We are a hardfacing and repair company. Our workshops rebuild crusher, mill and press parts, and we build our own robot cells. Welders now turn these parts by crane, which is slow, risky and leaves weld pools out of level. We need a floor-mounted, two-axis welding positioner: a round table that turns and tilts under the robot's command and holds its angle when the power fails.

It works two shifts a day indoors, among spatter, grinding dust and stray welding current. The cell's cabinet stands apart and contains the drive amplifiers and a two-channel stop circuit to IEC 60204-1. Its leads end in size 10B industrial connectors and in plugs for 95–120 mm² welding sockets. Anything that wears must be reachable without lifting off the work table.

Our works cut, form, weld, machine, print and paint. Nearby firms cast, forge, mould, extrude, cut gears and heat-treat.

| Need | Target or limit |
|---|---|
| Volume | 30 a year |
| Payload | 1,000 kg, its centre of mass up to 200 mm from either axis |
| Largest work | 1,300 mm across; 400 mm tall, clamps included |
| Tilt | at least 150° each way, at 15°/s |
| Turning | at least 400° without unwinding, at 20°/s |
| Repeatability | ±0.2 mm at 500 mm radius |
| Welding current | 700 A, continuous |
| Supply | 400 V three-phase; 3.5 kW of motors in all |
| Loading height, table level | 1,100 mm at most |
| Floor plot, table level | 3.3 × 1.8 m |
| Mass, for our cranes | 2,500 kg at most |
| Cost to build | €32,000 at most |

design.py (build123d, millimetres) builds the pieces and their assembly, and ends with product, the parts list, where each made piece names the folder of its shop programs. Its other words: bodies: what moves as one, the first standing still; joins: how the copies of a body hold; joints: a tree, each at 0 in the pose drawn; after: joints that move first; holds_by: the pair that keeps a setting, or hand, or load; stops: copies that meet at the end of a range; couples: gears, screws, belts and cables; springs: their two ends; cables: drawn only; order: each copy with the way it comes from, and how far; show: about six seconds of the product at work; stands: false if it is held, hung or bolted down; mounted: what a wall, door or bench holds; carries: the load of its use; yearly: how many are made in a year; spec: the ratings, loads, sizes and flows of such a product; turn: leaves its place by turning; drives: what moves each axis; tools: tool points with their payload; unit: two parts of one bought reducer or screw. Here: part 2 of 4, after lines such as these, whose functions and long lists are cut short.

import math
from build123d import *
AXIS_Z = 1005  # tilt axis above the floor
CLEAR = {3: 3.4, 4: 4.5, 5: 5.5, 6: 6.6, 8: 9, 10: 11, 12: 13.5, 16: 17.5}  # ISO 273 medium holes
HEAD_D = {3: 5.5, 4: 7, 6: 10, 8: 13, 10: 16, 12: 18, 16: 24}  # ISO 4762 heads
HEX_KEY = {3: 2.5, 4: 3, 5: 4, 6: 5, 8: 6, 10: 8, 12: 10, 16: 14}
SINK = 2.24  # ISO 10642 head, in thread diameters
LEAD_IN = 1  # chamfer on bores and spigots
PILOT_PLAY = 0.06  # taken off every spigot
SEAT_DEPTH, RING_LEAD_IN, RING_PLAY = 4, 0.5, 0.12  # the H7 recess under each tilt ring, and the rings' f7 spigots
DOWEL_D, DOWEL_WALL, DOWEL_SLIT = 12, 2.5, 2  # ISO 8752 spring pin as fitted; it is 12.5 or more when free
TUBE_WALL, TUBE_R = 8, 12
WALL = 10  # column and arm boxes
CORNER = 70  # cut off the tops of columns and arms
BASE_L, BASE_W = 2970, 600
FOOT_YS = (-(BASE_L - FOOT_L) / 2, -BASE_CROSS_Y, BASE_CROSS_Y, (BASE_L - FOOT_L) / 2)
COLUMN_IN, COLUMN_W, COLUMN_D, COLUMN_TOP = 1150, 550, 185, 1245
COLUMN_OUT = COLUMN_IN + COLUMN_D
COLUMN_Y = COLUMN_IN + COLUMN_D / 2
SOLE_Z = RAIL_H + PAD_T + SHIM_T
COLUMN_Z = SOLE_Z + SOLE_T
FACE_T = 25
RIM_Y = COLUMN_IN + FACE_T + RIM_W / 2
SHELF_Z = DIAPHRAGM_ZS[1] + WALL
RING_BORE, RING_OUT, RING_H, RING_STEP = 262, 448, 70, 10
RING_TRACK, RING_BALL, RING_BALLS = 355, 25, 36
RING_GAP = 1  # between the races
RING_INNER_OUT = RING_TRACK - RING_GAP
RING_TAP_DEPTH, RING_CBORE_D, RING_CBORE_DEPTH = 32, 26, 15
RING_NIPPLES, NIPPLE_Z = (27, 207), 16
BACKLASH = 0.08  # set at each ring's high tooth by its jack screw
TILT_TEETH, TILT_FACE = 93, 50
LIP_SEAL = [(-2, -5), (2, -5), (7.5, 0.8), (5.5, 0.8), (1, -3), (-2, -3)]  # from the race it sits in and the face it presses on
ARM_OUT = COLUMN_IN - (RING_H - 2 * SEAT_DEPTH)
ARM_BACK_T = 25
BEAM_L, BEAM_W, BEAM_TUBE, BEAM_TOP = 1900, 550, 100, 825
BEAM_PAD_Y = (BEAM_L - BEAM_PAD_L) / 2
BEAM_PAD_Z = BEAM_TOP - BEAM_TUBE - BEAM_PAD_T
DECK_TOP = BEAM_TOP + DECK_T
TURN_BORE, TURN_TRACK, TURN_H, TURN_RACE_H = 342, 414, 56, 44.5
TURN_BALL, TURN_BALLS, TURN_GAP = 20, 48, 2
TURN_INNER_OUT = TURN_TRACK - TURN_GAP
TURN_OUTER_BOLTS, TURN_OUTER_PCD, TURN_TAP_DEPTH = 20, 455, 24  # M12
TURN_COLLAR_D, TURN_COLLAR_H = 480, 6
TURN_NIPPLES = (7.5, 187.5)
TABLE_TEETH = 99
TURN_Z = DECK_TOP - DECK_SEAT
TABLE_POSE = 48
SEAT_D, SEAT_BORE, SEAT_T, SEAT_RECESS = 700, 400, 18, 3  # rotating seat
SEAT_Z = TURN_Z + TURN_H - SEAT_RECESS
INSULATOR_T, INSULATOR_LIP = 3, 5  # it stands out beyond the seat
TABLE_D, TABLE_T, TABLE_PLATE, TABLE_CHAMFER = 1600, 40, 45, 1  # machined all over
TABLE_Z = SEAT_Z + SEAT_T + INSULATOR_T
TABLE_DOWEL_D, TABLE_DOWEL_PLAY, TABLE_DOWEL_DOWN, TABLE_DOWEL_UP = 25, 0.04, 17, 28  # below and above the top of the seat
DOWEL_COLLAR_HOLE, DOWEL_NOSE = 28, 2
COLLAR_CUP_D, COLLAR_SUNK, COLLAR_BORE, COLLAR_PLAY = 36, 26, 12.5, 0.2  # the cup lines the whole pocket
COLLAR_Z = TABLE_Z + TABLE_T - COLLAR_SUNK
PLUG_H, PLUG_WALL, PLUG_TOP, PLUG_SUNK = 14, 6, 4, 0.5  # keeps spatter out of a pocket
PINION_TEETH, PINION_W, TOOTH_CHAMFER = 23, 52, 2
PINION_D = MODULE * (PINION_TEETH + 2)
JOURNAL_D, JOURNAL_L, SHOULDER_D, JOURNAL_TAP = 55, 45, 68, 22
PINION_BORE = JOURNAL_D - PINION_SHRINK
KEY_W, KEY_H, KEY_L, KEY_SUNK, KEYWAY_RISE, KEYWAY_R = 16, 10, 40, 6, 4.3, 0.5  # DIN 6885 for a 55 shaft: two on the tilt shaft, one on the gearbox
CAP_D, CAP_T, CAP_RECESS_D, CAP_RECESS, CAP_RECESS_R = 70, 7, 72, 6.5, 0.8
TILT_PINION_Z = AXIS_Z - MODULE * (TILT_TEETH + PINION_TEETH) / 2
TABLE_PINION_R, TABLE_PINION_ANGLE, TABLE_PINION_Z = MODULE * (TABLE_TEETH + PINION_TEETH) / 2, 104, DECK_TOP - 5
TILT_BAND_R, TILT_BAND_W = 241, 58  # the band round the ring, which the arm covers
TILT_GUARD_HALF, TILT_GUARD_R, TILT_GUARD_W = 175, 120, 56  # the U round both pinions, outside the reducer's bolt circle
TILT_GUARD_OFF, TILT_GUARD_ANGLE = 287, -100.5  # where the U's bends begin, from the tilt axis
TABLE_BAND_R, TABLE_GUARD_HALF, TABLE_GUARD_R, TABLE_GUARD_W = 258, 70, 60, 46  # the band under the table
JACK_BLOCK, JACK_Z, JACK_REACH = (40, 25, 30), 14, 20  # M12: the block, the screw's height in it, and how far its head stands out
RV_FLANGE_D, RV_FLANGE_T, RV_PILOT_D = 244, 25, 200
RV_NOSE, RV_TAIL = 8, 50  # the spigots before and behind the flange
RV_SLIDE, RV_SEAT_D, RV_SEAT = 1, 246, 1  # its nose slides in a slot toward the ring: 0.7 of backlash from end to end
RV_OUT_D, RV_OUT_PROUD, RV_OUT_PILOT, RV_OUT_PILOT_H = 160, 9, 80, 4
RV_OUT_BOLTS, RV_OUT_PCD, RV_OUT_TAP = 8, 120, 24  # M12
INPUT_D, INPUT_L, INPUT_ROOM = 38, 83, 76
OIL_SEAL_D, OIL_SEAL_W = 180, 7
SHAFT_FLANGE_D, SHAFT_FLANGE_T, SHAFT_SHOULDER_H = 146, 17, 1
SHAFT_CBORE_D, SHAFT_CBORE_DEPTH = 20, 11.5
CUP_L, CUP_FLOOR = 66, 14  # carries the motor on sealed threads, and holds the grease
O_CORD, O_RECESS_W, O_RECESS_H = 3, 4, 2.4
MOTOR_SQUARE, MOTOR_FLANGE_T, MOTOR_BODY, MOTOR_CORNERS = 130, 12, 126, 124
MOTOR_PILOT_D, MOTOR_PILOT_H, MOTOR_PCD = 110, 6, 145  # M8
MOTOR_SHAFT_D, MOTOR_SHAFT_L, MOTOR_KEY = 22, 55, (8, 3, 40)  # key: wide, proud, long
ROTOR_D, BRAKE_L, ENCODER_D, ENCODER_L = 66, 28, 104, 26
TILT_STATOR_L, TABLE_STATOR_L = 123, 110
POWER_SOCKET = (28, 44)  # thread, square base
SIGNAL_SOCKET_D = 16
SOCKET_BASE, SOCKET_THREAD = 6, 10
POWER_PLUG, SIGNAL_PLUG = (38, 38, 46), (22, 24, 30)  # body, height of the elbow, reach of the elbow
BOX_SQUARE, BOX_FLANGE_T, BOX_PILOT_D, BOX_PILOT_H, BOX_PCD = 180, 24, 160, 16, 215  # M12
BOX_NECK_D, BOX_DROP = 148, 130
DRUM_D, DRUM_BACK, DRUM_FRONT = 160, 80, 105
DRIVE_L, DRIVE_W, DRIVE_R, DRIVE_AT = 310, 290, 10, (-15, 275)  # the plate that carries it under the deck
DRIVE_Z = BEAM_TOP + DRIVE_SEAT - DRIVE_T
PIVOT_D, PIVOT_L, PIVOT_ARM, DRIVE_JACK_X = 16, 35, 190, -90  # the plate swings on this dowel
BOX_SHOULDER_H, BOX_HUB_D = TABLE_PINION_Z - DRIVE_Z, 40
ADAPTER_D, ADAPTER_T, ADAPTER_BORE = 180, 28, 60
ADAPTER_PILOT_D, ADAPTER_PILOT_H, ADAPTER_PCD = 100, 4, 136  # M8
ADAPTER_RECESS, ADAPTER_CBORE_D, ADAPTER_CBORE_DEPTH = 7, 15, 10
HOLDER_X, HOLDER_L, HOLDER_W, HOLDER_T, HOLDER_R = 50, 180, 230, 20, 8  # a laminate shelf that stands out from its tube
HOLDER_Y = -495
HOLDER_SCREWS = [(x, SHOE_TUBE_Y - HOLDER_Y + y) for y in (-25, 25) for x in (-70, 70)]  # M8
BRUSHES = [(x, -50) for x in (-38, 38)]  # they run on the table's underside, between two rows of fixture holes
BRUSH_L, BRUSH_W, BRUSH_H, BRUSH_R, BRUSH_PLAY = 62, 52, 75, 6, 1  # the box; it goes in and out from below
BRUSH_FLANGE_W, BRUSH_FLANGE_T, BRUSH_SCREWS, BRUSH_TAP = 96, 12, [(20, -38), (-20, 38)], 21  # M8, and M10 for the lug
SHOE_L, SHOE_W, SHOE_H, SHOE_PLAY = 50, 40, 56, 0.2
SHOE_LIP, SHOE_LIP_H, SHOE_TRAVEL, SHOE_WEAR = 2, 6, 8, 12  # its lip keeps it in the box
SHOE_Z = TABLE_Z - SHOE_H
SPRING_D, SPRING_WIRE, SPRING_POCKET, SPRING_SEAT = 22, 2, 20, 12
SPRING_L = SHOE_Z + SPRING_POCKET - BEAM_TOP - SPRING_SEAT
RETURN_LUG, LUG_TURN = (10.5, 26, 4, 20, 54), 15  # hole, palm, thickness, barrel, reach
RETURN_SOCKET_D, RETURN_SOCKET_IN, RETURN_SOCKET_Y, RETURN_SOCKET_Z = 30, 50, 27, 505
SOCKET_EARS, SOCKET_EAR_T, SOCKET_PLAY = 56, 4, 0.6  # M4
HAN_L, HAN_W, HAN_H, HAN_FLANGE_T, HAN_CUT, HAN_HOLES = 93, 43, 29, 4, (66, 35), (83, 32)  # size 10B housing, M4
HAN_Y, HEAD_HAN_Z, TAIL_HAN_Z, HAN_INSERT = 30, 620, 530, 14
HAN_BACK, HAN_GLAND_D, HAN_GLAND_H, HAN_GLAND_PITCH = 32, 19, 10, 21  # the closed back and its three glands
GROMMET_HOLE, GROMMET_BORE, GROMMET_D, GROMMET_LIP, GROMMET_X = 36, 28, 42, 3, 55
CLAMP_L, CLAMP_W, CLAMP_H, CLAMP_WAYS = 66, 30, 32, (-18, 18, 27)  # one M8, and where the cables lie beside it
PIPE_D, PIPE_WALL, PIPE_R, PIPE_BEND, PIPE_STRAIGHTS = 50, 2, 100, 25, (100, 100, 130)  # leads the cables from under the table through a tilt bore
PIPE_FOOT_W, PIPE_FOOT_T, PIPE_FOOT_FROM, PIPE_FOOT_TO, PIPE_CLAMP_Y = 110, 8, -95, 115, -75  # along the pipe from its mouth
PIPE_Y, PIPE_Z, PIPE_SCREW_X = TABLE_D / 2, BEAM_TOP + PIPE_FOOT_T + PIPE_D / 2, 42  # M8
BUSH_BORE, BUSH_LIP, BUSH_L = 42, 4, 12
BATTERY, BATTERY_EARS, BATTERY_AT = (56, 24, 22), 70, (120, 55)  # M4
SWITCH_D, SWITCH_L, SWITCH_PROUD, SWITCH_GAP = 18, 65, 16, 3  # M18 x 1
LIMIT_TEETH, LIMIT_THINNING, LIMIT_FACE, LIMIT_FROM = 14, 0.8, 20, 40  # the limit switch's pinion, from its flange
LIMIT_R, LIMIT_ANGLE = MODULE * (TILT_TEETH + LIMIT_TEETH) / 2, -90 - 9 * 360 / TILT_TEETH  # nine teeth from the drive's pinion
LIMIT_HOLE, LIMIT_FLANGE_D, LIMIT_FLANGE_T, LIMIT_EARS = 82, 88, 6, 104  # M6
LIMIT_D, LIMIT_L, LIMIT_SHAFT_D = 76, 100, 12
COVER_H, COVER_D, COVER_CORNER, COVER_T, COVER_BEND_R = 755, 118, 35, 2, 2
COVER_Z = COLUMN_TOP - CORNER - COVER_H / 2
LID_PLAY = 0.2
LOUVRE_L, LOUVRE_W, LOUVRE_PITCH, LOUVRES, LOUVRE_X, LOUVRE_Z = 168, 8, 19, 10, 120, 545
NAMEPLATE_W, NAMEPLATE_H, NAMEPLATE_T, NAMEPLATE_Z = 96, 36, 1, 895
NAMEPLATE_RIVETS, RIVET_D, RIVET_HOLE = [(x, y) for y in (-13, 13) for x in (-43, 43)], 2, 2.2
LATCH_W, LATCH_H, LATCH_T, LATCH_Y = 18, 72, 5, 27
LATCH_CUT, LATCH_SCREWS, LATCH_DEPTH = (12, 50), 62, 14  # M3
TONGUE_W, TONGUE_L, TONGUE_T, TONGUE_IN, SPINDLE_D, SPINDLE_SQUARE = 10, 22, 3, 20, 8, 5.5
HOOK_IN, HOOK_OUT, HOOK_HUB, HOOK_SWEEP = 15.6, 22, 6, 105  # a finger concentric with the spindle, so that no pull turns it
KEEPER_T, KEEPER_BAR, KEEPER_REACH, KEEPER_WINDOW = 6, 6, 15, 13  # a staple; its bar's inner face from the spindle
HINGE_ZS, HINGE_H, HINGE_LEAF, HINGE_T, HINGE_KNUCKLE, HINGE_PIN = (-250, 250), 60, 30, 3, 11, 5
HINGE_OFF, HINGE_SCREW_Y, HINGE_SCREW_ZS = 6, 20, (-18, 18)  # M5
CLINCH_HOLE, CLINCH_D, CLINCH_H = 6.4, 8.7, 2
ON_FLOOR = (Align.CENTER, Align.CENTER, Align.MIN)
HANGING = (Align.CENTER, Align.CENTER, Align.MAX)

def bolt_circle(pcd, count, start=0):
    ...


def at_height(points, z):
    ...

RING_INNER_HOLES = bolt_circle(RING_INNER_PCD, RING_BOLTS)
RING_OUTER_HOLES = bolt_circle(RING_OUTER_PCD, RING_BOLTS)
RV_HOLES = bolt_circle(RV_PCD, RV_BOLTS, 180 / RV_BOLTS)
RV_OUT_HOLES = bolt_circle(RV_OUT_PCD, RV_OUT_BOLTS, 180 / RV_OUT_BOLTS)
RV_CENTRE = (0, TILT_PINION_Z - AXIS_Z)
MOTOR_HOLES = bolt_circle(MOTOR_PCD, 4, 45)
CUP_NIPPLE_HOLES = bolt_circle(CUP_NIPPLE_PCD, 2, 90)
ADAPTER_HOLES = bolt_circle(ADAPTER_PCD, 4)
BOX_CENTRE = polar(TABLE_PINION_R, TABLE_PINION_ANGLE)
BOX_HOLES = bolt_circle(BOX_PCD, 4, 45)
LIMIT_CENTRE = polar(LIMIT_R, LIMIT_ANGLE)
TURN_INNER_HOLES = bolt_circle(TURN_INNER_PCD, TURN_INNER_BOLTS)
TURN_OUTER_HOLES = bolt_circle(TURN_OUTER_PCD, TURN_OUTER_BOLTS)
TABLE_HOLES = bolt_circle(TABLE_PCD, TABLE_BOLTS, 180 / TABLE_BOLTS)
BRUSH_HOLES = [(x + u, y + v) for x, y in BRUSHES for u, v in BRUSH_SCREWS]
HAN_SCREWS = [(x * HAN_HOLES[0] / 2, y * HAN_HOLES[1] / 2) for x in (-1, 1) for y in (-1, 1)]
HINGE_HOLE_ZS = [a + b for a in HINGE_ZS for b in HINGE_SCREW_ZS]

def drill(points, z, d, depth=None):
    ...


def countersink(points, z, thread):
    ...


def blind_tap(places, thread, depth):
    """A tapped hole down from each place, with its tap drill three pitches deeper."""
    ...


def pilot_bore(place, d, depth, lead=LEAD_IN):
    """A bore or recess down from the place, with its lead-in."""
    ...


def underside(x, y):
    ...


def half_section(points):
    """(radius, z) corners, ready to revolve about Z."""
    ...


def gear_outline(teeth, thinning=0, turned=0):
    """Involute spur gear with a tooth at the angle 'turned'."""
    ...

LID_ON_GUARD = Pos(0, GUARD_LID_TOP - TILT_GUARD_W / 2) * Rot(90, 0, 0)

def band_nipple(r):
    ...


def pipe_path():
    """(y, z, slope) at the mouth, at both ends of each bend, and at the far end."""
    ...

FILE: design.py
DOWEL_SHANK_D, DOWEL_COLLAR_D, DOWEL_COLLAR_H = TABLE_DOWEL_D - TABLE_DOWEL_PLAY, DOWEL_COLLAR_HOLE - LEAD_IN / 2, INSULATOR_T - COLLAR_PLAY


def make_table_dowel():
    """Its collar is shut in between the seat and the table."""
    with BuildPart() as part:
        with Locations((0, 0, -TABLE_DOWEL_DOWN)):
            Cylinder(DOWEL_SHANK_D / 2, TABLE_DOWEL_DOWN + TABLE_DOWEL_UP, align=ON_FLOOR)
        chamfer(part.edges().filter_by(GeomType.CIRCLE), DOWEL_NOSE)
        Cylinder(DOWEL_COLLAR_D / 2, DOWEL_COLLAR_H, align=ON_FLOOR)
    return part.part


def make_shoe_holder():
    """Insulates both brush boxes from the beam."""
    with BuildPart() as part:
        with BuildSketch():
            RectangleRounded(HOLDER_L, HOLDER_W, HOLDER_R)
            with Locations(*BRUSHES):
                RectangleRounded(BRUSH_L + BRUSH_PLAY, BRUSH_W + BRUSH_PLAY, BRUSH_R, mode=Mode.SUBTRACT)
        extrude(amount=HOLDER_T)
        drill(HOLDER_SCREWS, HOLDER_T, CLEAR[8])
        drill(BRUSH_HOLES, HOLDER_T, 8)
    return part.part


# ================================================================ drive pieces
def make_pinion():
    with BuildPart() as part:
        extrude(gear_outline(PINION_TEETH, BACKLASH), PINION_W)
        with Locations((0, 0, 0), Pos(0, 0, PINION_W) * Rot(180, 0, 0)):
            add(tooth_chamfer(), mode=Mode.SUBTRACT)
        pilot_bore(underside(0, 0), PINION_BORE, PINION_W)
        drill([(0, 0)], PINION_W, CAP_RECESS_D, CAP_RECESS)
        fillet(part.edges().filter_by(GeomType.CIRCLE).filter_by(lambda e: abs(2 * e.radius - CAP_RECESS_D) < 0.01).sort_by(Axis.Z)[0], CAP_RECESS_R)
        with BuildSketch():
            RectangleRounded(JOURNAL_D + 2 * KEYWAY_RISE, KEY_W, KEYWAY_R)
        extrude(amount=PINION_W, mode=Mode.SUBTRACT)
    return part.part


def tooth_chamfer():
    """The ring that is turned off each end of the teeth, so that they slide into mesh."""
    r, c = PINION_D / 2, TOOTH_CHAMFER
    with BuildPart() as part:
        revolve(half_section([(r - 2 * c, -c), (r + c, -c), (r + c, 2 * c)]), Axis.Z)
    return part.part


SHAFT_SHOULDER_Z = SHAFT_FLANGE_T + SHAFT_SHOULDER_H
SHAFT_END_Z = SHAFT_SHOULDER_Z + JOURNAL_L
SHAFT_FRONT = [(JOURNAL_D / 2 - LEAD_IN, SHAFT_END_Z), (JOURNAL_D / 2, SHAFT_END_Z - LEAD_IN), (JOURNAL_D / 2, SHAFT_SHOULDER_Z), (SHOULDER_D / 2, SHAFT_SHOULDER_Z),
               (SHOULDER_D / 2, SHAFT_FLANGE_T), (SHAFT_FLANGE_D / 2 - LEAD_IN, SHAFT_FLANGE_T), (SHAFT_FLANGE_D / 2, SHAFT_FLANGE_T - LEAD_IN)]
SHAFT_SPIGOT_D = RV_OUT_PILOT - PILOT_PLAY
SHAFT_BACK = [(SHAFT_SPIGOT_D / 2 - LEAD_IN, -RV_OUT_PILOT_H), (SHAFT_SPIGOT_D / 2, LEAD_IN - RV_OUT_PILOT_H), (SHAFT_SPIGOT_D / 2, 0),
              (SHAFT_FLANGE_D / 2 - LEAD_IN, 0), (SHAFT_FLANGE_D / 2, LEAD_IN)]


def key_outline(x, top):
    """Form C key, seen from the side: square at the shaft's end, round at the shoulder."""
    with BuildSketch(Plane.YZ.offset(x)) as outline:
        with Locations((0, top)):
            Rectangle(KEY_W, KEY_L - KEY_W / 2, align=(Align.CENTER, Align.MAX))
        with Locations((0, top - KEY_L + KEY_W / 2)):
            Circle(KEY_W / 2)
    return outline.sketch


def make_pinion_shaft():
    with BuildPart() as part:
        revolve(half_section([(0, -RV_OUT_PILOT_H), *SHAFT_BACK, *SHAFT_FRONT[::-1], (0, SHAFT_END_Z)]), Axis.Z)
        drill(RV_OUT_HOLES, SHAFT_FLANGE_T, CLEAR[12])
        drill(RV_OUT_HOLES, SHAFT_FLANGE_T, SHAFT_CBORE_D, SHAFT_CBORE_DEPTH)
        blind_tap([(0, 0, SHAFT_END_Z)], 10, JOURNAL_TAP)
        for turn in (0, 180):
            extrude(Rot(0, 0, turn) * key_outline(JOURNAL_D / 2 - KEY_SUNK, SHAFT_END_Z), KEY_H, mode=Mode.SUBTRACT)
    return part.part


def make_pinion_key():
    with BuildPart() as part:
        extrude(key_outline(JOURNAL_D / 2 - KEY_SUNK, JOURNAL_L), KEY_H)
        chamfer(part.faces().sort_by(Axis.X)[-1].edges(), KEYWAY_R)
    return part.part


def make_pinion_cap():
    with BuildPart() as part:
        Cylinder(CAP_D / 2, CAP_T, align=ON_FLOOR)
        chamfer(part.edges().group_by(Axis.Z)[-1], LEAD_IN)
        countersink([(0, 0)], CAP_T, 10)
    return part.part


def o_ring_mouth(d):
    """(radius, depth) from the face into a bore whose mouth holds an O-ring."""
    return [(d / 2 + O_RECESS_W, 0), (d / 2 + O_RECESS_W, O_RECESS_H), (d / 2 + LEAD_IN / 2, O_RECESS_H), (d / 2, O_RECESS_H + LEAD_IN / 2)]


def make_motor_cup():
    """The motor's face is z = 0; the rim seats on the reducer's flange."""
    with BuildPart() as part:
        r = RV_FLANGE_D / 2
        inside = [*o_ring_mouth(MOTOR_PILOT_D), (MOTOR_PILOT_D / 2, CUP_FLOOR), (RV_PILOT_D / 2, CUP_FLOOR), *[(x, CUP_L - z) for x, z in o_ring_mouth(RV_PILOT_D)[::-1]]]
        revolve(half_section([*inside, (r - LEAD_IN, CUP_L), (r, CUP_L - LEAD_IN), (r, LEAD_IN), (r - LEAD_IN, 0)]), Axis.Z)
        drill(RV_HOLES, CUP_L, CLEAR[10])
        drill(MOTOR_HOLES + CUP_NIPPLE_HOLES, CUP_L, 8)
    return part.part


ADAPTER_SPIGOT_D = ADAPTER_PILOT_D - PILOT_PLAY
ADAPTER_OUTSIDE = [(ADAPTER_SPIGOT_D / 2 - LEAD_IN, ADAPTER_T + ADAPTER_PILOT_H), (ADAPTER_SPIGOT_D / 2, ADAPTER_T + ADAPTER_PILOT_H - LEAD_IN), (ADAPTER_SPIGOT_D / 2, ADAPTER_T),
                   (ADAPTER_D / 2 - LEAD_IN, ADAPTER_T), (ADAPTER_D / 2, ADAPTER_T - LEAD_IN), (ADAPTER_D / 2, LEAD_IN), (ADAPTER_D / 2 - LEAD_IN, 0)]


def make_motor_flange():
    """Between the table's gearbox and its motor, whose face is z = 0."""
    with BuildPart() as part:
        revolve(half_section([(ADAPTER_BORE / 2, 0), (ADAPTER_BORE / 2, ADAPTER_T + ADAPTER_PILOT_H), *ADAPTER_OUTSIDE]), Axis.Z)
        pilot_bore(underside(0, 0), MOTOR_PILOT_D, ADAPTER_RECESS)
        drill(MOTOR_HOLES, 0, 8)
        drill(ADAPTER_HOLES, 0, CLEAR[8])
        drill(ADAPTER_HOLES, 0, ADAPTER_CBORE_D, ADAPTER_CBORE_DEPTH)
    return part.part


# ================================================================ drive cover
def cover_plan(inset):
    """The cover seen from above, 'inset' in from its outside; its front lies on y = 0."""
    x, slant = COLUMN_W / 2 - inset, inset * math.tan(math.pi / 8)
    front = COLUMN_W / 2 - COVER_CORNER - slant
    with BuildSketch() as plan:
        Polygon((-x, COVER_D), (-x, COVER_CORNER + slant), (-front, inset), (front, inset), (x, COVER_CORNER + slant), (x, COVER_D), align=None)
        fillet(plan.vertices().filter_by_position(Axis.Y, 0, COVER_D - 1), COVER_BEND_R + COVER_T - min(inset, COVER_T))
    return plan.sketch


LOUVRE_CENTRES = [(s * LOUVRE_X, LOUVRE_Z - COVER_Z + (k - (LOUVRES - 1) / 2) * LOUVRE_PITCH) for s in (-1, 1) for k in range(LOUVRES)]
COVER_RIVETS = [(x, y + NAMEPLATE_Z - COVER_Z) for x, y in NAMEPLATE_RIVETS]


def make_drive_cover():
    """Its front lies on z = 0 and its sides fold up: the latch on +X, the hinges on -X."""
    with BuildPart() as part:
        extrude(Plane.XZ * (cover_plan(0) - cover_plan(COVER_T)), COVER_H / 2, both=True)
        with BuildSketch():
            with Locations(*LOUVRE_CENTRES):
                SlotOverall(LOUVRE_L, LOUVRE_W)
            with Locations(*COVER_RIVETS):
                Circle(RIVET_HOLE / 2)
        extrude(amount=COVER_T, mode=Mode.SUBTRACT)
        with BuildSketch(Plane.YZ.offset(COLUMN_W / 2)):
            with Locations((0, COVER_D - LATCH_Y)):
                Rectangle(*LATCH_CUT[::-1])
                with GridLocations(LATCH_SCREWS, 0, 2, 1):
                    Circle(CLEAR[3] / 2)
        extrude(amount=-COVER_T, mode=Mode.SUBTRACT)
        with BuildSketch(Plane.YZ.offset(-COLUMN_W / 2)):
            with Locations(*[(z, COVER_D - HINGE_SCREW_Y) for z in HINGE_HOLE_ZS]):
                Circle(CLINCH_HOLE / 2)
        extrude(amount=COVER_T, mode=Mode.SUBTRACT)
    return part.part


def make_cover_lid():
    with BuildPart() as part:
        extrude(cover_plan(COVER_T + LID_PLAY), COVER_T)
    return part.part


def make_nameplate():
    with BuildPart() as part:
        with BuildSketch():
            RectangleRounded(NAMEPLATE_W, NAMEPLATE_H, 2)
        extrude(amount=NAMEPLATE_T)
        drill(NAMEPLATE_RIVETS, NAMEPLATE_T, RIVET_HOLE)
    return part.part


def make_latch_keeper():
    """A staple that stands out from the column along X; the hook turns in behind its bar."""
    window = LATCH_Y - KEEPER_REACH
    with BuildPart() as part:
        with BuildSketch():
            Rectangle(window + KEEPER_BAR, KEEPER_WINDOW + 2 * KEEPER_BAR, align=(Align.MIN, Align.CENTER))
            Rectangle(window, KEEPER_WINDOW, align=(Align.MIN, Align.CENTER), mode=Mode.SUBTRACT)
        extrude(amount=KEEPER_T)
    return part.part


# ================================================================ bought: slewing rings
def make_lip_seal(d, z, side):
    """Sits in a groove of the race's diameter d, and rubs on the other race at z; side is 1 in an inner race, -1 in an outer one."""
    with BuildPart() as part:
        revolve(half_section([(d / 2 + side * r, z + side * h) for r, h in LIP_SEAL]), Axis.Z)
    return part.part


TILT_SEALS = (RING_INNER_OUT, RING_STEP, 1), (RING_TRACK + RING_GAP, RING_H - RING_STEP, -1)
TURN_SEALS = (TURN_INNER_OUT, TURN_H - TURN_RACE_H, 1), (TURN_TRACK + TURN_GAP, TURN_RACE_H, -1)


def inner_race(bore, outside, height, track, ball, balls, ball_z, nipples):
    with BuildPart() as part:
        Cylinder((outside - RING_PLAY) / 2, height, align=ON_FLOOR)
        chamfer(part.edges().group_by(Axis.Z)[0], RING_LEAD_IN)
        pilot_bore((0, 0, height), bore, height)
        with Locations(*at_height(bolt_circle(track, balls, 180 / balls), ball_z)):
            Sphere(ball / 2)
        with Locations(*[nipple_place(bore, a) for a in nipples]):
            Cylinder(4, 16, mode=Mode.SUBTRACT)
    return part.part


def nipple_place(bore, angle):
    return Rot(0, 0, angle) * Pos(bore / 2, 0, NIPPLE_Z) * Rot(0, -90, 0)


def make_tilt_ring_inner():
    with BuildPart() as part:
        add(inner_race(RING_BORE, RING_INNER_OUT, RING_H - RING_STEP, RING_TRACK, RING_BALL, RING_BALLS, RING_H / 2, RING_NIPPLES))
        drill(RING_INNER_HOLES, 0, 16, RING_TAP_DEPTH)
        add(make_lip_seal(*TILT_SEALS[0]), mode=Mode.SUBTRACT)
    return part.part


def make_tilt_ring_outer(toothed):
    with BuildPart() as part:
        with Locations((0, 0, RING_STEP)):
            Cylinder((RING_OUT - RING_PLAY) / 2, RING_H - RING_STEP, align=ON_FLOOR)
        chamfer(part.edges().group_by(Axis.Z)[-1], RING_LEAD_IN)
        if toothed:
            extrude(Pos(0, 0, RING_STEP) * gear_outline(TILT_TEETH, turned=180 / TILT_TEETH - 90), TILT_FACE)
        Hole((RING_TRACK + RING_GAP) / 2)
        with Locations((0, 0, RING_H / 2)):
            Torus(RING_TRACK / 2, RING_BALL / 2 + 0.05, mode=Mode.SUBTRACT)
        drill(RING_OUTER_HOLES, RING_H, CLEAR[16])
        drill(RING_OUTER_HOLES, RING_STEP, RING_CBORE_D, RING_CBORE_DEPTH)
        add(make_lip_seal(*TILT_SEALS[1]), mode=Mode.SUBTRACT)
    return part.part


def make_table_ring_inner():
    with BuildPart() as part:
        add(inner_race(TURN_BORE, TURN_INNER_OUT, TURN_RACE_H, TURN_TRACK, TURN_BALL, TURN_BALLS, TURN_H / 2, TURN_NIPPLES))
        drill(TURN_INNER_HOLES, 0, CLEAR[12])
        add(make_lip_seal(*TURN_SEALS[0]), mode=Mode.SUBTRACT)
    return part.part


def make_table_ring_gear():
    with BuildPart() as part:
        extrude(Pos(0, 0, TURN_H - TURN_RACE_H) * gear_outline(TABLE_TEETH, turned=TABLE_PINION_ANGLE - TABLE_POSE + 180 / TABLE_TEETH), TURN_RACE_H - TURN_COLLAR_H)
        with Locations((0, 0, TURN_H)):
            Cylinder((TURN_COLLAR_D - RING_PLAY) / 2, TURN_COLLAR_H, align=HANGING)
        Hole((TURN_TRACK + TURN_GAP) / 2)
        with Locations((0, 0, TURN_H / 2)):
            Torus(TURN_TRACK / 2, TURN_BALL / 2 + 0.05, mode=Mode.SUBTRACT)
        drill(TURN_OUTER_HOLES, TURN_H, 12, TURN_TAP_DEPTH)
        add(make_lip_seal(*TURN_SEALS[1]), mode=Mode.SUBTRACT)
    return part.part


def make_grease_nipple():
    """DIN 71412 A, M8."""
    with BuildPart() as part:
        revolve(half_section([(0, -5.5), (4, -5.5), (4, 0), (3, 3), (2.2, 5.5), (3.25, 7.5), (2, 10), (0, 10)]), Axis.Z)
        with BuildSketch():
            RegularPolygon(4.5, 6, major_radius=False)
        extrude(amount=3)
    return part.part


# ================================================================ bought: reducers
RV_BACK = -RV_FLANGE_T - RV_TAIL
RV_COLLAR = (RV_OUT_D / 2 + 10, -12, RV_BACK + 12)  # the main bearings: radius, from, to


def make_reducer_case():
    """Its flange seats on z = 0, and the output faces +Z."""
    r, pilot = RV_FLANGE_D / 2, (RV_PILOT_D - PILOT_PLAY) / 2
    bore, (collar, top, bottom) = RV_OUT_D / 2 + 0.05, RV_COLLAR
    with BuildPart() as part:
        revolve(half_section([(bore, RV_NOSE), (pilot - LEAD_IN, RV_NOSE), (pilot, RV_NOSE - LEAD_IN), (pilot, 0), (r, 0), (r, -RV_FLANGE_T), (pilot, -RV_FLANGE_T),
                              (pilot, RV_BACK + LEAD_IN), (pilot - LEAD_IN, RV_BACK), (bore, RV_BACK), (bore, bottom - 0.05), (collar + 0.05, bottom - 0.05),
                              (collar + 0.05, top + 0.05), (bore, top + 0.05)]), Axis.Z)
        drill(RV_HOLES, 0, CLEAR[10])
        drill([(0, 0)], RV_NOSE, OIL_SEAL_D, OIL_SEAL_W)
    return part.part


def make_oil_seal():
    """Its case is pressed into the reducer's nose, and its lip runs on the output."""
    r, shaft, w = OIL_SEAL_D / 2, RV_OUT_D / 2, OIL_SEAL_W
    with BuildPart() as part:
        revolve(half_section([(r, 0), (r, w), (shaft + 1, w), (shaft, 1), (shaft + 2, 1), (shaft + 3, w - 2), (r - 2, w - 2), (r - 2, 0)]), Axis.Z)
    return part.part


def make_reducer_output():
    r, (collar, top, bottom) = RV_OUT_D / 2, RV_COLLAR
    with BuildPart() as part:
        revolve(half_section([(0, RV_OUT_PROUD), (r, RV_OUT_PROUD), (r, top), (collar, top), (collar, bottom), (r, bottom), (r, RV_BACK), (0, RV_BACK)]), Axis.Z)
        pilot_bore((0, 0, RV_OUT_PROUD), RV_OUT_PILOT, RV_OUT_PILOT_H + 1)
        drill([(0, 0)], RV_BACK, INPUT_D + 0.1, INPUT_ROOM)
        drill(RV_OUT_HOLES, RV_OUT_PROUD, 12, RV_OUT_TAP)
    return part.part


def motor_shaft_socket():
    """The keyed bore that takes a motor's shaft, about the motor's own origin."""
    wide, proud, _ = MOTOR_KEY
    Cylinder(MOTOR_SHAFT_D / 2, MOTOR_SHAFT_L, align=ON_FLOOR, mode=Mode.SUBTRACT)
    Box(MOTOR_SHAFT_D / 2 + proud + 0.3, wide, MOTOR_SHAFT_L, align=(Align.MIN, Align.CENTER, Align.MIN), mode=Mode.SUBTRACT)


INPUT_FROM = MOTOR_PILOT_H + 2


def make_reducer_input():
    with BuildPart() as part:
        with Locations((0, 0, INPUT_FROM)):
            Cylinder(INPUT_D / 2, INPUT_L - INPUT_FROM, align=ON_FLOOR)
        chamfer(part.edges().group_by(Axis.Z)[-1], LEAD_IN)
        motor_shaft_socket()
        Hole(CLEAR[6] / 2)
    return part.part

DRUM_AXIS = Pos(0, -DRUM_FRONT, -BOX_DROP) * Rot(0, 0, 180) * Rot(90, 0, 0)  # from the input face into the gearbox
HUB_TO = ADAPTER_T + DRUM_FRONT + BOX_HUB_D / 2
BOX_OUTPUT = [(SHOULDER_D / 2, -15), (50, -15), (50, -75), (SHOULDER_D / 2, -75), (SHOULDER_D / 2, BOX_HUB_D / 2 + 1 - BOX_DROP)]  # the planet carrier
BOX_INPUT = [(BOX_HUB_D / 2, 60), (28, 60), (28, 90), (BOX_HUB_D / 2, 90), (BOX_HUB_D / 2, HUB_TO)]


def grown(profile, play=0.05):
    """A shaft's profile with running play round it."""
    mid = (profile[1][1] + profile[2][1]) / 2
    return [(r + play, z + math.copysign(play, z - mid)) for r, z in profile]


def make_gearbox_case():
    """Its flange seats on z = 0, the output points up and the motor lies toward -Y."""
    with BuildPart() as part:
        with BuildSketch():
            RectangleRounded(BOX_SQUARE, BOX_SQUARE, 8)
        extrude(amount=-BOX_FLANGE_T)
        Cylinder((BOX_PILOT_D - PILOT_PLAY) / 2, BOX_PILOT_H, align=ON_FLOOR)
        chamfer(part.edges().group_by(Axis.Z)[-1], LEAD_IN)
        Cylinder(BOX_NECK_D / 2, BOX_DROP, align=HANGING)
        with Locations(DRUM_AXIS):
            Cylinder(DRUM_D / 2 - 3, DRUM_FRONT + DRUM_BACK, align=ON_FLOOR)
            Cylinder(DRUM_D / 2, 24, align=ON_FLOOR)
            with Locations((0, 0, DRUM_FRONT + DRUM_BACK - 36)):
                Cylinder(DRUM_D / 2, 28, align=ON_FLOOR)
            Cylinder(ADAPTER_PILOT_D / 2, ADAPTER_PILOT_H + 1, align=ON_FLOOR, mode=Mode.SUBTRACT)
            with Locations(*ADAPTER_HOLES):
                Cylinder(4, 16, align=ON_FLOOR, mode=Mode.SUBTRACT)
        drill(BOX_HOLES, 0, 12, BOX_FLANGE_T)
        output, hub = grown(BOX_OUTPUT), grown(BOX_INPUT)
        revolve(half_section([(0, BOX_SHOULDER_H), (output[0][0], BOX_SHOULDER_H), *output, (0, output[-1][1])]), Axis.Z, mode=Mode.SUBTRACT)
        with Locations(DRUM_AXIS * Pos(0, 0, -ADAPTER_T)):
            add(turned([(0, 0), (hub[0][0], 0), *hub, (0, hub[-1][1])]), mode=Mode.SUBTRACT)
    return part.part


def turned(points):
    with BuildPart() as part:
        revolve(half_section(points), Axis.Z)
    return part.part


def make_gearbox_output():
    end = BOX_SHOULDER_H + JOURNAL_L
    with BuildPart() as part:
        revolve(half_section([(0, end), (JOURNAL_D / 2 - LEAD_IN, end), (JOURNAL_D / 2, end - LEAD_IN), (JOURNAL_D / 2, BOX_SHOULDER_H), (SHOULDER_D / 2, BOX_SHOULDER_H),
                              *BOX_OUTPUT, (0, BOX_OUTPUT[-1][1])]), Axis.Z)
        extrude(key_outline(JOURNAL_D / 2 - KEY_SUNK, end), KEY_H, mode=Mode.SUBTRACT)
        drill([(0, 0)], end, 10, JOURNAL_TAP)
    return part.part


def make_gearbox_input():
    with BuildPart() as part:
        revolve(half_section([(0, INPUT_FROM + 4), (BOX_HUB_D / 2, INPUT_FROM + 4), *BOX_INPUT, (0, HUB_TO)]), Axis.Z)
        motor_shaft_socket()
    return part.part


# ================================================================ bought: servo motors, flange on z = 0, shaft toward +Z
def motor_section():
    with BuildSketch() as section:
        Rectangle(MOTOR_BODY, MOTOR_BODY)
        Rectangle(MOTOR_CORNERS, MOTOR_CORNERS, rotation=45, mode=Mode.INTERSECT)
    return section.sketch


def power_socket_place(length):
    """Where the plug seats."""
    return Pos(MOTOR_BODY / 2 + SOCKET_BASE, 0, POWER_SOCKET[1] / 2 - length) * Rot(0, 90, 0)


def signal_socket_place(length):
    return Pos(0, ENCODER_D / 2 + SOCKET_BASE, -length - BRAKE_L - ENCODER_L / 2) * Rot(-90, 0, 0)


def make_motor_stator(length):
    with BuildPart() as part:
        with BuildSketch():
            RectangleRounded(MOTOR_SQUARE, MOTOR_SQUARE, 10)
        extrude(amount=-MOTOR_FLANGE_T)
        extrude(motor_section(), -length)
        Cylinder((MOTOR_PILOT_D - PILOT_PLAY) / 2, MOTOR_PILOT_H, align=ON_FLOOR)
        with Locations(power_socket_place(length)):
            Box(POWER_SOCKET[1], POWER_SOCKET[1], 2 * SOCKET_BASE, align=HANGING)
            Cylinder(POWER_SOCKET[0] / 2, SOCKET_THREAD, align=ON_FLOOR)
        drill(MOTOR_HOLES, 0, CLEAR[8])
        Hole(MOTOR_SHAFT_D / 2 + 0.05)
        drill([(0, 0)], -length / 2, ROTOR_D + 1, length / 2 - MOTOR_FLANGE_T + 0.05)
    return part.part


def make_motor_rotor(length):
    wide, proud, long = MOTOR_KEY
    with BuildPart() as part:
        with Locations((0, 0, MOTOR_SHAFT_L)):
            Cylinder(MOTOR_SHAFT_D / 2, MOTOR_SHAFT_L + length + BRAKE_L + ENCODER_L / 2, align=HANGING)
            Box(MOTOR_SHAFT_D / 2 + proud, wide, long, align=(Align.MIN, Align.CENTER, Align.MAX))
        with Locations((0, 0, -length / 2)):
            Cylinder(ROTOR_D / 2, length - 2 * MOTOR_FLANGE_T)
        with Locations((0, 0, -length - BRAKE_L / 2)):
            Cylinder(ROTOR_D / 2 + 10, 6)  # brake disc
        drill([(0, 0)], MOTOR_SHAFT_L, 6, 16)
    return part.part


def make_motor_brake():
    with BuildPart() as part:
        extrude(motor_section(), -BRAKE_L)
        chamfer(part.faces().sort_by(Axis.Z)[0].edges(), 2)
        Hole(MOTOR_SHAFT_D / 2 + 0.5)
        drill([(0, 0)], -BRAKE_L / 2, ROTOR_D + 22, 3.3)
    return part.part


def make_motor_encoder():
    with BuildPart() as part:
        Box(ENCODER_D, ENCODER_D, ENCODER_L, align=HANGING)
        chamfer(part.edges().filter_by(Axis.Z), 18)
        with Locations(signal_socket_place(-BRAKE_L)):
            Cylinder(SIGNAL_PLUG[0] / 2, SOCKET_BASE, align=HANGING)
            Cylinder(SIGNAL_SOCKET_D / 2, SOCKET_THREAD, align=ON_FLOOR)
        drill([(0, 0)], 0, MOTOR_SHAFT_D + 1, ENCODER_L / 2 + 1)
    return part.part


def make_plug(thread, d, high, reach):
    """Keyed elbow plug with a coupling nut; its cable leaves along +X."""
    with BuildPart() as part:
        Cylinder(d / 2, SOCKET_THREAD + 4, align=ON_FLOOR)
        Cylinder(0.42 * d, high - 0.4 * d, align=ON_FLOOR)
        with Locations((0, 0, high - 0.4 * d)):
            Box(0.9 * d, 0.9 * d, 0.7 * d, align=(Align.CENTER, Align.CENTER, Align.MIN))
        with Locations(Pos(0, 0, high) * Rot(0, 90, 0)):
            Cylinder(0.28 * d, reach, align=ON_FLOOR)
        Cylinder(thread / 2, SOCKET_THREAD + 1, align=ON_FLOOR, mode=Mode.SUBTRACT)
    return part.part


# ================================================================ bought: fittings
def make_connector():
    """Size 10B feed-through housing, closed behind; the flange seats on z = 0."""
    with BuildPart() as part:
        with BuildSketch():
            RectangleRounded(HAN_L, HAN_W, 3)
        extrude(amount=HAN_FLANGE_T)
        with BuildSketch():
            RectangleRounded(HAN_CUT[0] + 7, HAN_W - 1, 5)
        extrude(amount=HAN_H)
        with BuildSketch(Plane.XY.offset(HAN_H)):
            RectangleRounded(HAN_CUT[0], HAN_CUT[1], 3)
        extrude(amount=-HAN_INSERT, mode=Mode.SUBTRACT)
        with Locations((0, 0, HAN_H - HAN_INSERT)):
            with GridLocations(9, 14, 6, 2):
                Cylinder(1.25, 10, align=ON_FLOOR)
        with BuildSketch():
            RectangleRounded(HAN_CUT[0] - 2, HAN_CUT[1] - 2, 3)
        extrude(amount=-HAN_BACK)
        with Locations(*[(k * HAN_GLAND_PITCH, 0, -HAN_BACK) for k in (-1, 0, 1)]):
            Cylinder(HAN_GLAND_D / 2, HAN_GLAND_H, align=HANGING)
        drill(HAN_SCREWS, 0, CLEAR[4])
    return part.part


def make_welding_socket():
    """It is screwed on from outside, and a boot covers its terminal."""
    with BuildPart() as part:
        Cylinder(22, 14, align=ON_FLOOR)
        with BuildSketch():
            SlotCenterToCenter(SOCKET_EARS, 14)
        extrude(amount=SOCKET_EAR_T)
        Cylinder(RETURN_SOCKET_D / 2, RETURN_SOCKET_IN, align=HANGING)
        drill([(0, 0)], 14, 13, 26)
        with GridLocations(SOCKET_EARS, 0, 2, 1):
            Hole(CLEAR[4] / 2)
    return part.part


def make_brush_box():
    """Its flange seats on z = 0 from below, and the lug on the flange."""
    low = SHOE_Z - BEAM_TOP - SHOE_TRAVEL
    with BuildPart() as part:
        with BuildSketch():
            RectangleRounded(BRUSH_L, BRUSH_FLANGE_W, BRUSH_R)
        extrude(amount=-BRUSH_FLANGE_T)
        with BuildSketch():
            RectangleRounded(BRUSH_L, BRUSH_W, BRUSH_R)
        extrude(amount=BRUSH_H)
        chamfer(part.edges().group_by(Axis.Z)[-1], LEAD_IN)
        with Locations((0, 0, low)):
            Box(SHOE_L + SHOE_PLAY, SHOE_W + SHOE_PLAY, BRUSH_H, align=ON_FLOOR, mode=Mode.SUBTRACT)
            Box(SHOE_L + 3 * SHOE_LIP, SHOE_W + SHOE_PLAY, SHOE_TRAVEL + SHOE_LIP_H + SHOE_WEAR, align=ON_FLOOR, mode=Mode.SUBTRACT)
            Cylinder(SPRING_D / 2 + 1, low - SPRING_SEAT, align=HANGING, mode=Mode.SUBTRACT)
        drill(BRUSH_SCREWS, 0, CLEAR[8], BRUSH_FLANGE_T)
        with Locations((0, 0, -BRUSH_FLANGE_T)):
            Cylinder(5, BRUSH_TAP, align=ON_FLOOR, mode=Mode.SUBTRACT)
    return part.part


def make_contact_shoe():
    with BuildPart() as part:
        Box(SHOE_L, SHOE_W, SHOE_H, align=ON_FLOOR)
        chamfer(part.edges().group_by(Axis.Z)[-1], LEAD_IN)
        Box(SHOE_L + 2 * SHOE_LIP, SHOE_W, SHOE_LIP_H, align=ON_FLOOR)
        Cylinder(SPRING_D / 2 + 1, SPRING_POCKET, align=ON_FLOOR, mode=Mode.SUBTRACT)
    return part.part


def make_shoe_spring():
    with BuildPart() as part:
        Cylinder(SPRING_D / 2, SPRING_L, align=ON_FLOOR)
        Hole(SPRING_D / 2 - SPRING_WIRE)
    return part.part


def make_table_plug(d):
    """Drawn as squeezed into its hole; its top is z = 0."""
    with BuildPart() as part:
        Cylinder(d / 2, PLUG_H, align=HANGING)
        chamfer(part.edges().group_by(Axis.Z)[0], LEAD_IN)
        with Locations((0, 0, -PLUG_TOP)):
            Cylinder(d / 2 - PLUG_WALL, PLUG_H, align=HANGING, mode=Mode.SUBTRACT)
    return part.part


def make_pipe_bush():
    """Its lip seats on the pipe's end at z = 0."""
    with BuildPart() as part:
        Cylinder(PIPE_D / 2 - LEAD_IN / 2, BUSH_LIP, align=ON_FLOOR)
        Cylinder(PIPE_D / 2 - PIPE_WALL, BUSH_L, align=HANGING)
        Hole(BUSH_BORE / 2)
        fillet(part.edges().group_by(Axis.Z)[-1].sort_by(SortBy.RADIUS)[0], BUSH_LIP - 1)
    return part.part


LIMIT_GLAND = Pos(0, LIMIT_D / 2 + HAN_GLAND_H, 20 - LIMIT_L) * Rot(-90, 0, 0)


def make_limit_switch():
    """Its flange seats on z = 0, with the gearing, cams and contacts behind it."""
    with BuildPart() as part:
        with BuildSketch():
            Circle(LIMIT_FLANGE_D / 2)
            SlotCenterToCenter(LIMIT_EARS, 18)
        extrude(amount=-LIMIT_FLANGE_T)
        Cylinder(LIMIT_D / 2, LIMIT_L, align=HANGING)
        chamfer(part.edges().group_by(Axis.Z)[0], 3)
        Cylinder(LIMIT_SHAFT_D + 3, FACE_T, align=ON_FLOOR)
        with Locations(LIMIT_GLAND):
            Cylinder(HAN_GLAND_D / 2, 2 * HAN_GLAND_H, align=HANGING)
        drill([(0, 0)], FACE_T, LIMIT_SHAFT_D + 0.1, 2 * FACE_T + 0.05)
        drill([(0, 0)], 0, 2 * LIMIT_SHAFT_D + 0.1, 5.05)
        with GridLocations(LIMIT_EARS, 0, 2, 1):
            Hole(CLEAR[6] / 2)
    return part.part


def make_limit_pinion():
    with BuildPart() as part:
        extrude(Pos(0, 0, LIMIT_FROM) * gear_outline(LIMIT_TEETH, LIMIT_THINNING), LIMIT_FACE)
        with Locations((0, 0, LIMIT_FROM)):
            Cylinder(LIMIT_SHAFT_D / 2, LIMIT_FROM + FACE_T, align=HANGING)
        Cylinder(LIMIT_SHAFT_D, 10)  # its bearing
    return part.part


def make_nut(thread, across, high):
    with BuildPart() as part:
        with BuildSketch():
            RegularPolygon(across / 2, 6, major_radius=False)
            Circle(thread / 2, mode=Mode.SUBTRACT)
        extrude(amount=high)
    return part.part


def make_lug(hole, palm, thick, barrel, reach):
    """Crimp lug; its cable leaves along +X."""
    with BuildPart() as part:
        with BuildSketch():
            Circle(palm / 2)
            Rectangle(0.8 * palm, palm, align=(Align.MIN, Align.CENTER))
        extrude(amount=thick)
        with Locations(Pos(reach, 0, barrel / 2 + thick / 4) * Rot(0, 90, 0)):
            Cylinder(barrel / 2, reach - 0.6 * palm, align=HANGING)
        Hole(hole / 2)
    return part.part


def make_cable_clamp(*diameters):
    """Block clamp after DIN 3015-3; its cables run along Y."""
    with BuildPart() as part:
        Box(CLAMP_L, CLAMP_W, CLAMP_H, align=ON_FLOOR)
        for x, d in zip(CLAMP_WAYS, diameters):
            with Locations(Plane.XZ * Pos(x, CLAMP_H / 2)):
                Hole(d / 2)
        Hole(CLEAR[8] / 2)
    return part.part


def make_grommet():
    bore, waist, lip = GROMMET_BORE / 2, GROMMET_HOLE / 2, GROMMET_D / 2
    with BuildPart() as part:
        revolve(half_section([(bore, GROMMET_LIP), (lip, GROMMET_LIP), (lip, 0), (waist, 0), (waist, -TUBE_WALL), (lip - 1, -TUBE_WALL),
                              (waist - 1, -TUBE_WALL - GROMMET_LIP), (bore, -TUBE_WALL - GROMMET_LIP)]), Axis.Z)
    return part.part


def make_battery_box():
    with BuildPart() as part:
        Box(*BATTERY, align=ON_FLOOR)
        with BuildSketch():
            SlotCenterToCenter(BATTERY_EARS, 12)
        extrude(amount=3)
        with GridLocations(BATTERY_EARS, 0, 2, 1):
            Hole(CLEAR[4] / 2)
    return part.part


def make_switch():
    """Its sensing face is z = 0."""
    with BuildPart() as part:
        Cylinder(SWITCH_D / 2, SWITCH_L, align=HANGING)
        chamfer(part.edges().filter_by(GeomType.CIRCLE), LEAD_IN)
    return part.part


def make_hinge_leaf(fixed):
    """Half of a butt hinge about Z; it is screwed to the face x = -HINGE_OFF."""
    side, third = (1 if fixed else -1), HINGE_H / 3
    with BuildPart() as part:
        with Locations((-HINGE_OFF, side * (HINGE_LEAF + HINGE_OFF) / 2)):
            Box(HINGE_T, HINGE_LEAF - HINGE_OFF, HINGE_H, align=(Align.MIN, Align.CENTER, Align.CENTER))
        with Locations(*([(0, 0, -third), (0, 0, third)] if fixed else [(0, 0, 0)])):
            high = third if fixed else third - 0.2
            Cylinder(HINGE_KNUCKLE / 2, high)
            with Locations((-HINGE_OFF, side * HINGE_OFF / 2)):
                Box(HINGE_T, HINGE_OFF, high, align=(Align.MIN, Align.CENTER, Align.CENTER))
        Cylinder(HINGE_PIN / 2 + (0 if fixed else 0.05), HINGE_H, mode=Mode.ADD if fixed else Mode.SUBTRACT)
        with Locations(*[Plane.YZ * Pos(side * HINGE_SCREW_Y, z) for z in HINGE_SCREW_ZS]):
            Hole(CLEAR[5] / 2)
    return part.part


def make_latch_body():
    """Flush quarter-turn latch with a lock; it seats on z = 0 with its length along Y."""
    with BuildPart() as part:
        with BuildSketch():
            RectangleRounded(LATCH_W, LATCH_H, 2)
        extrude(amount=LATCH_T)
        Box(LATCH_CUT[0] - 0.4, LATCH_CUT[1] - 0.4, LATCH_DEPTH, align=HANGING)
        Hole(SPINDLE_D / 2 + 0.05)
        drill([(0, s * LATCH_SCREWS / 2) for s in (-1, 1)], 0, 3, LATCH_T - 0.5)
    return part.part


def make_latch_tongue():
    """Handle and spindle; the hook is screwed onto the spindle's square."""
    with BuildPart() as part:
        with BuildSketch(Plane.XY.offset(LATCH_T + 0.05)):
            with Locations((0, -10)):
                RectangleRounded(TONGUE_W + 2, 2 * TONGUE_L, 2)
            Rectangle(1.2, 6, mode=Mode.SUBTRACT)  # keyhole
        extrude(amount=TONGUE_T)
        with Locations((0, 0, LATCH_T + 1)):
            Cylinder(SPINDLE_D / 2, LATCH_T + 1 + TONGUE_IN, align=HANGING)
        with Locations((0, 0, -LATCH_DEPTH - 0.05)):
            Cylinder(TONGUE_W / 2 - 0.2, TONGUE_IN - LATCH_DEPTH - 0.05, align=HANGING)
        with Locations((0, 0, -TONGUE_IN)):
            Box(SPINDLE_SQUARE, SPINDLE_SQUARE, TONGUE_T - 0.2, align=HANGING)
        with Locations((0, 0, -TONGUE_IN - TONGUE_T)):
            Cylinder(2, 10, align=ON_FLOOR, mode=Mode.SUBTRACT)
    return part.part


def make_latch_hook():
    with BuildPart() as part:
        with BuildSketch():
            with BuildLine():
                inside, outside = (CenterArc((0, 0), r, 270 - HOOK_SWEEP, HOOK_SWEEP) for r in (HOOK_IN, HOOK_OUT))
                for end in (0, 1):
                    Line(inside @ end, outside @ end)
            make_face()
            Rectangle(HOOK_HUB, HOOK_OUT, align=(Align.MIN, Align.MAX))
            Circle(HOOK_HUB + 1)
            Rectangle(SPINDLE_SQUARE, SPINDLE_SQUARE, mode=Mode.SUBTRACT)
        extrude(amount=-TONGUE_T)
    return part.part


# ================================================================ bought: fasteners
def hex_socket(z, across, depth):
    with BuildSketch(Plane.XY.offset(z)) as socket:
        RegularPolygon(across / 2, 6, major_radius=False)
    extrude(socket.sketch, -depth, mode=Mode.SUBTRACT)


def make_socket_screw(d, length):
    """ISO 4762."""
    r = HEAD_D[d] / 2
    with BuildPart() as part:
        revolve(half_section([(0, -length), (d / 2, -length), (d / 2, 0), (r, 0), (r, 0.9 * d), (r - 0.1 * d, d), (0, d)]), Axis.Z)
        hex_socket(d, HEX_KEY[d], 0.55 * d)
    return part.part


def make_hex_bolt(d, length):
    """ISO 4017."""
    with BuildPart() as part:
        with BuildSketch():
            RegularPolygon(0.75 * d, 6, major_radius=False)
        extrude(amount=0.625 * d)
        Cylinder(d / 2, length, align=HANGING)
    return part.part


def make_grease_plug():
    with BuildPart() as part:
        Cylinder(4, 8, align=HANGING)
        hex_socket(0, 4, 4)
    return part.part


def make_sunk_screw(d, length):
    """ISO 10642."""
    with BuildPart() as part:
        revolve(half_section([(0, -length), (d / 2, -length), (d / 2, -(SINK - 1) * d / 2), (SINK * d / 2, 0), (0, 0)]), Axis.Z)
        hex_socket(0, 2 * d / 3, 0.4 * d)
    return part.part


def make_button_screw(d, length):
    """ISO 7380."""
    r, high = {5: 4.75, 6: 5.25}[d], 0.55 * d
    with BuildPart() as part:
        revolve(half_section([(0, -length), (d / 2, -length), (d / 2, 0), (r, 0), (r, 0.15 * high), (0.85 * r, 0.55 * high), (0.45 * r, high), (0, high)]), Axis.Z)
        hex_socket(high, HEX_KEY[d] - 1, 0.3 * d)
    return part.part


def make_washer(bore, outside, thick):
    with BuildPart() as part:
        Cylinder(outside / 2, thick, align=ON_FLOOR)
        Hole(bore / 2)
    return part.part


def make_pivot_dowel():
    """ISO 2338."""
    with BuildPart() as part:
        Cylinder(PIVOT_D / 2, PIVOT_L, align=ON_FLOOR)
        chamfer(part.edges().filter_by(GeomType.CIRCLE), PIVOT_D / 10)
    return part.part


def make_dowel(length):
    with BuildPart() as part:
        Cylinder(DOWEL_D / 2, length, align=ON_FLOOR)
        chamfer(part.edges().filter_by(GeomType.CIRCLE), 1.2)
        Hole(DOWEL_D / 2 - DOWEL_WALL)
        Box(DOWEL_D, DOWEL_SLIT, length, align=(Align.MIN, Align.CENTER, Align.MIN), mode=Mode.SUBTRACT)
    return part.part


def make_o_ring(bore):
    with BuildPart() as part:
        Torus((bore + O_CORD) / 2, O_CORD / 2)
    return part.part


def make_rivet():
    grip, r = COVER_T + NAMEPLATE_T, RIVET_D / 2
    with BuildPart() as part:
        revolve(half_section([(0, 1.2 * r), (r, r), (1.75 * r, 0), (r, 0), (r, -grip), (1.75 * r, -grip), (r, -grip - r), (0, -grip - 1.2 * r)]), Axis.Z)
    return part.part


def make_clinch_nut():
    with BuildPart() as part:
        Cylinder(CLINCH_D / 2, CLINCH_H, align=ON_FLOOR)
        Cylinder(CLINCH_HOLE / 2, 0.9, align=HANGING)
        Hole(2.5)
    return part.part


# ================================================================ places
HEAD, TAIL = Rot(0, 0, 180), Location()  # both ends are laid out as the tail, at +y
ENDS = (HEAD, TAIL)
TO_MIDDLE = Rot(90, 0, 0)  # a plate stood up, its top toward -y
TO_TAIL = Rot(0, 0, 180) * TO_MIDDLE  # the same, toward +y
ALONG = Rot(0, 0, 90)
UPRIGHT = Rot(0, -90, 0)  # a bar stood on end, its thickness toward -x
FLIP = Rot(180, 0, 0)


def each(place, points, z=0, turn=Location()):
    return [place * Pos(x, y, z) * turn for x, y in points]


def corners(end, width, y, top):
    return [end * Pos(s * (width - CORNER) / 2, y, top - CORNER / 2) * Rot(0, -135 * s, 0) for s in (-1, 1)]


def rib(x, y, z, toward, thick, hanging=False):
    """A gusset on edge with its heel at the point, pointing to the angle 'toward'."""
    return Pos(x, y, z) * Rot(0, 0, toward) * Rot(-90 if hanging else 90, 0, 0) * Pos(0, 0, -thick / 2)


FEET = [side * Pos(BASE_W / 2, y, 0) for side in ENDS for y in FOOT_YS]
SOLES = [end * Pos(0, COLUMN_Y, SOLE_Z) for end in ENDS]
HEAD_FACE, TAIL_FACE = [end * Pos(0, COLUMN_IN + FACE_T, AXIS_Z) * TO_MIDDLE for end in ENDS]
HEAD_BACK, TAIL_BACK = [end * Pos(0, COLUMN_OUT, AXIS_Z) * TO_MIDDLE for end in ENDS]
HEAD_SIDE = Pos(COLUMN_W / 2 - WALL, -RIM_Y, COLUMN_Z) * UPRIGHT * FLIP  # X up, Y to the column's back, Z outward
TAIL_SIDE = Pos(COLUMN_W / 2 - WALL, RIM_Y, COLUMN_Z) * UPRIGHT * FLIP
HEAD_ARM, TAIL_ARM = [end * Pos(0, ARM_OUT - ARM_BACK_T, AXIS_Z) * TO_TAIL for end in ENDS]
HEAD_RING = Pos(0, -COLUMN_IN - SEAT_DEPTH, AXIS_Z) * TO_TAIL
TAIL_RING = Pos(0, ARM_OUT - SEAT_DEPTH, AXIS_Z) * TO_TAIL
BEAM_PADS = [end * Pos(0, BEAM_PAD_Y, BEAM_PAD_Z) for end in ENDS]
TABLE_RING = Pos(0, 0, TURN_Z)
TURNED = Rot(0, 0, TABLE_POSE)
SEAT_TOP = TURNED * Pos(0, 0, SEAT_Z + SEAT_T)
COLLARS = each(TURNED, TABLE_HOLES, COLLAR_Z)
PLUG_Z = TABLE_Z + TABLE_T - PLUG_SUNK
TILT_GUARDS, TABLE_GUARDS = HEAD_FACE * Pos(0, 0, FACE_T + TILT_BAND_W / 2) * Rot(0, 0, TILT_GUARD_ANGLE), Pos(0, 0, DECK_TOP + TABLE_GUARD_W / 2) * Rot(0, 0, TABLE_PINION_ANGLE)
TILT_U = TILT_GUARDS * Pos(TILT_GUARD_OFF, 0, (TILT_GUARD_W - TILT_BAND_W) / 2) * TO_MIDDLE
GUARD_LID = TILT_U * LID_ON_GUARD
BAND_NIPPLES = [TILT_GUARDS * TO_MIDDLE * band_nipple(TILT_BAND_R), TABLE_GUARDS * TO_MIDDLE * band_nipple(TABLE_BAND_R)]

REDUCER = Pos(0, RV_SEAT - COLUMN_IN - FACE_T, TILT_PINION_Z) * TO_TAIL
PINION_SHAFT = REDUCER * Pos(0, 0, RV_OUT_PROUD) * ALONG
CUP = REDUCER * Pos(0, 0, -RV_FLANGE_T - CUP_L)
TILT_MOTOR = CUP * HEAD
DRIVE = Pos(0, 0, DRIVE_Z)
GEARBOX = DRIVE * Pos(*BOX_CENTRE)
GEARBOX_OUT = GEARBOX * Rot(0, 0, TABLE_PINION_ANGLE + 180)
TABLE_MOTOR = GEARBOX * DRUM_AXIS * Pos(0, 0, -ADAPTER_T)
PINIONS = [PINION_SHAFT * Pos(0, 0, SHAFT_SHOULDER_Z), GEARBOX_OUT * Pos(0, 0, BOX_SHOULDER_H)]
CAPS = [p * Pos(0, 0, PINION_W - CAP_RECESS) for p in PINIONS]
POWER_PLUGS = [TILT_MOTOR * power_socket_place(TILT_STATOR_L) * ALONG, TABLE_MOTOR * power_socket_place(TABLE_STATOR_L)]
SIGNAL_PLUGS = [TILT_MOTOR * signal_socket_place(TILT_STATOR_L), TABLE_MOTOR * signal_socket_place(TABLE_STATOR_L) * HEAD]

JACK_OFF = JACK_REACH + JACK_BLOCK[1] / 2
JACK_BLOCKS = [HEAD_FACE * Pos(0, RV_CENTRE[1] - RV_FLANGE_D / 2 - JACK_OFF) * Rot(0, 180, 0), Pos(DRIVE_JACK_X, DRIVE_AT[1] + DRIVE_W / 2 + JACK_OFF, BEAM_TOP) * FLIP]
JACKS = [p * Pos(0, JACK_BLOCK[1] / 2, JACK_Z) * Rot(-90, 0, 0) for p in JACK_BLOCKS]  # the lock nut's seat
LIMIT = HEAD_FACE * Pos(*LIMIT_CENTRE) * Rot(0, 0, LIMIT_ANGLE + 180)

HOLDER = Pos(HOLDER_X, HOLDER_Y, BEAM_TOP)
BRUSH_BOXES = each(HOLDER, BRUSHES)
SHOES = [p * Pos(0, 0, SHOE_Z - BEAM_TOP) for p in BRUSH_BOXES]
RETURN_LUGS = [p * Pos(0, 0, -BRUSH_FLANGE_T) * FLIP * Rot(0, 0, 90 + LUG_TURN) for p in BRUSH_BOXES]
PIPES = [end * Pos(0, PIPE_Y, PIPE_Z) for end in ENDS]
PIPE_FEET = [end * Pos(0, PIPE_Y, BEAM_TOP) for end in ENDS]
PIPE_ENDS = [Rot(90, 0, 0), Pos(0, *pipe_path()[-1][:2]) * Rot(-90, 0, 0)]
BEAM_CLAMPS = [p * Pos(0, PIPE_CLAMP_Y, PIPE_FOOT_T) * HEAD for p in PIPE_FEET]
SHELF_CLAMPS = [Pos(0, s * RIM_Y, SHELF_Z) * ALONG for s in (-1, 1)]
BATTERIES = [Pos(BATTERY_AT[0], s * (RIM_Y + BATTERY_AT[1]), SHELF_Z) for s in (-1, 1)]
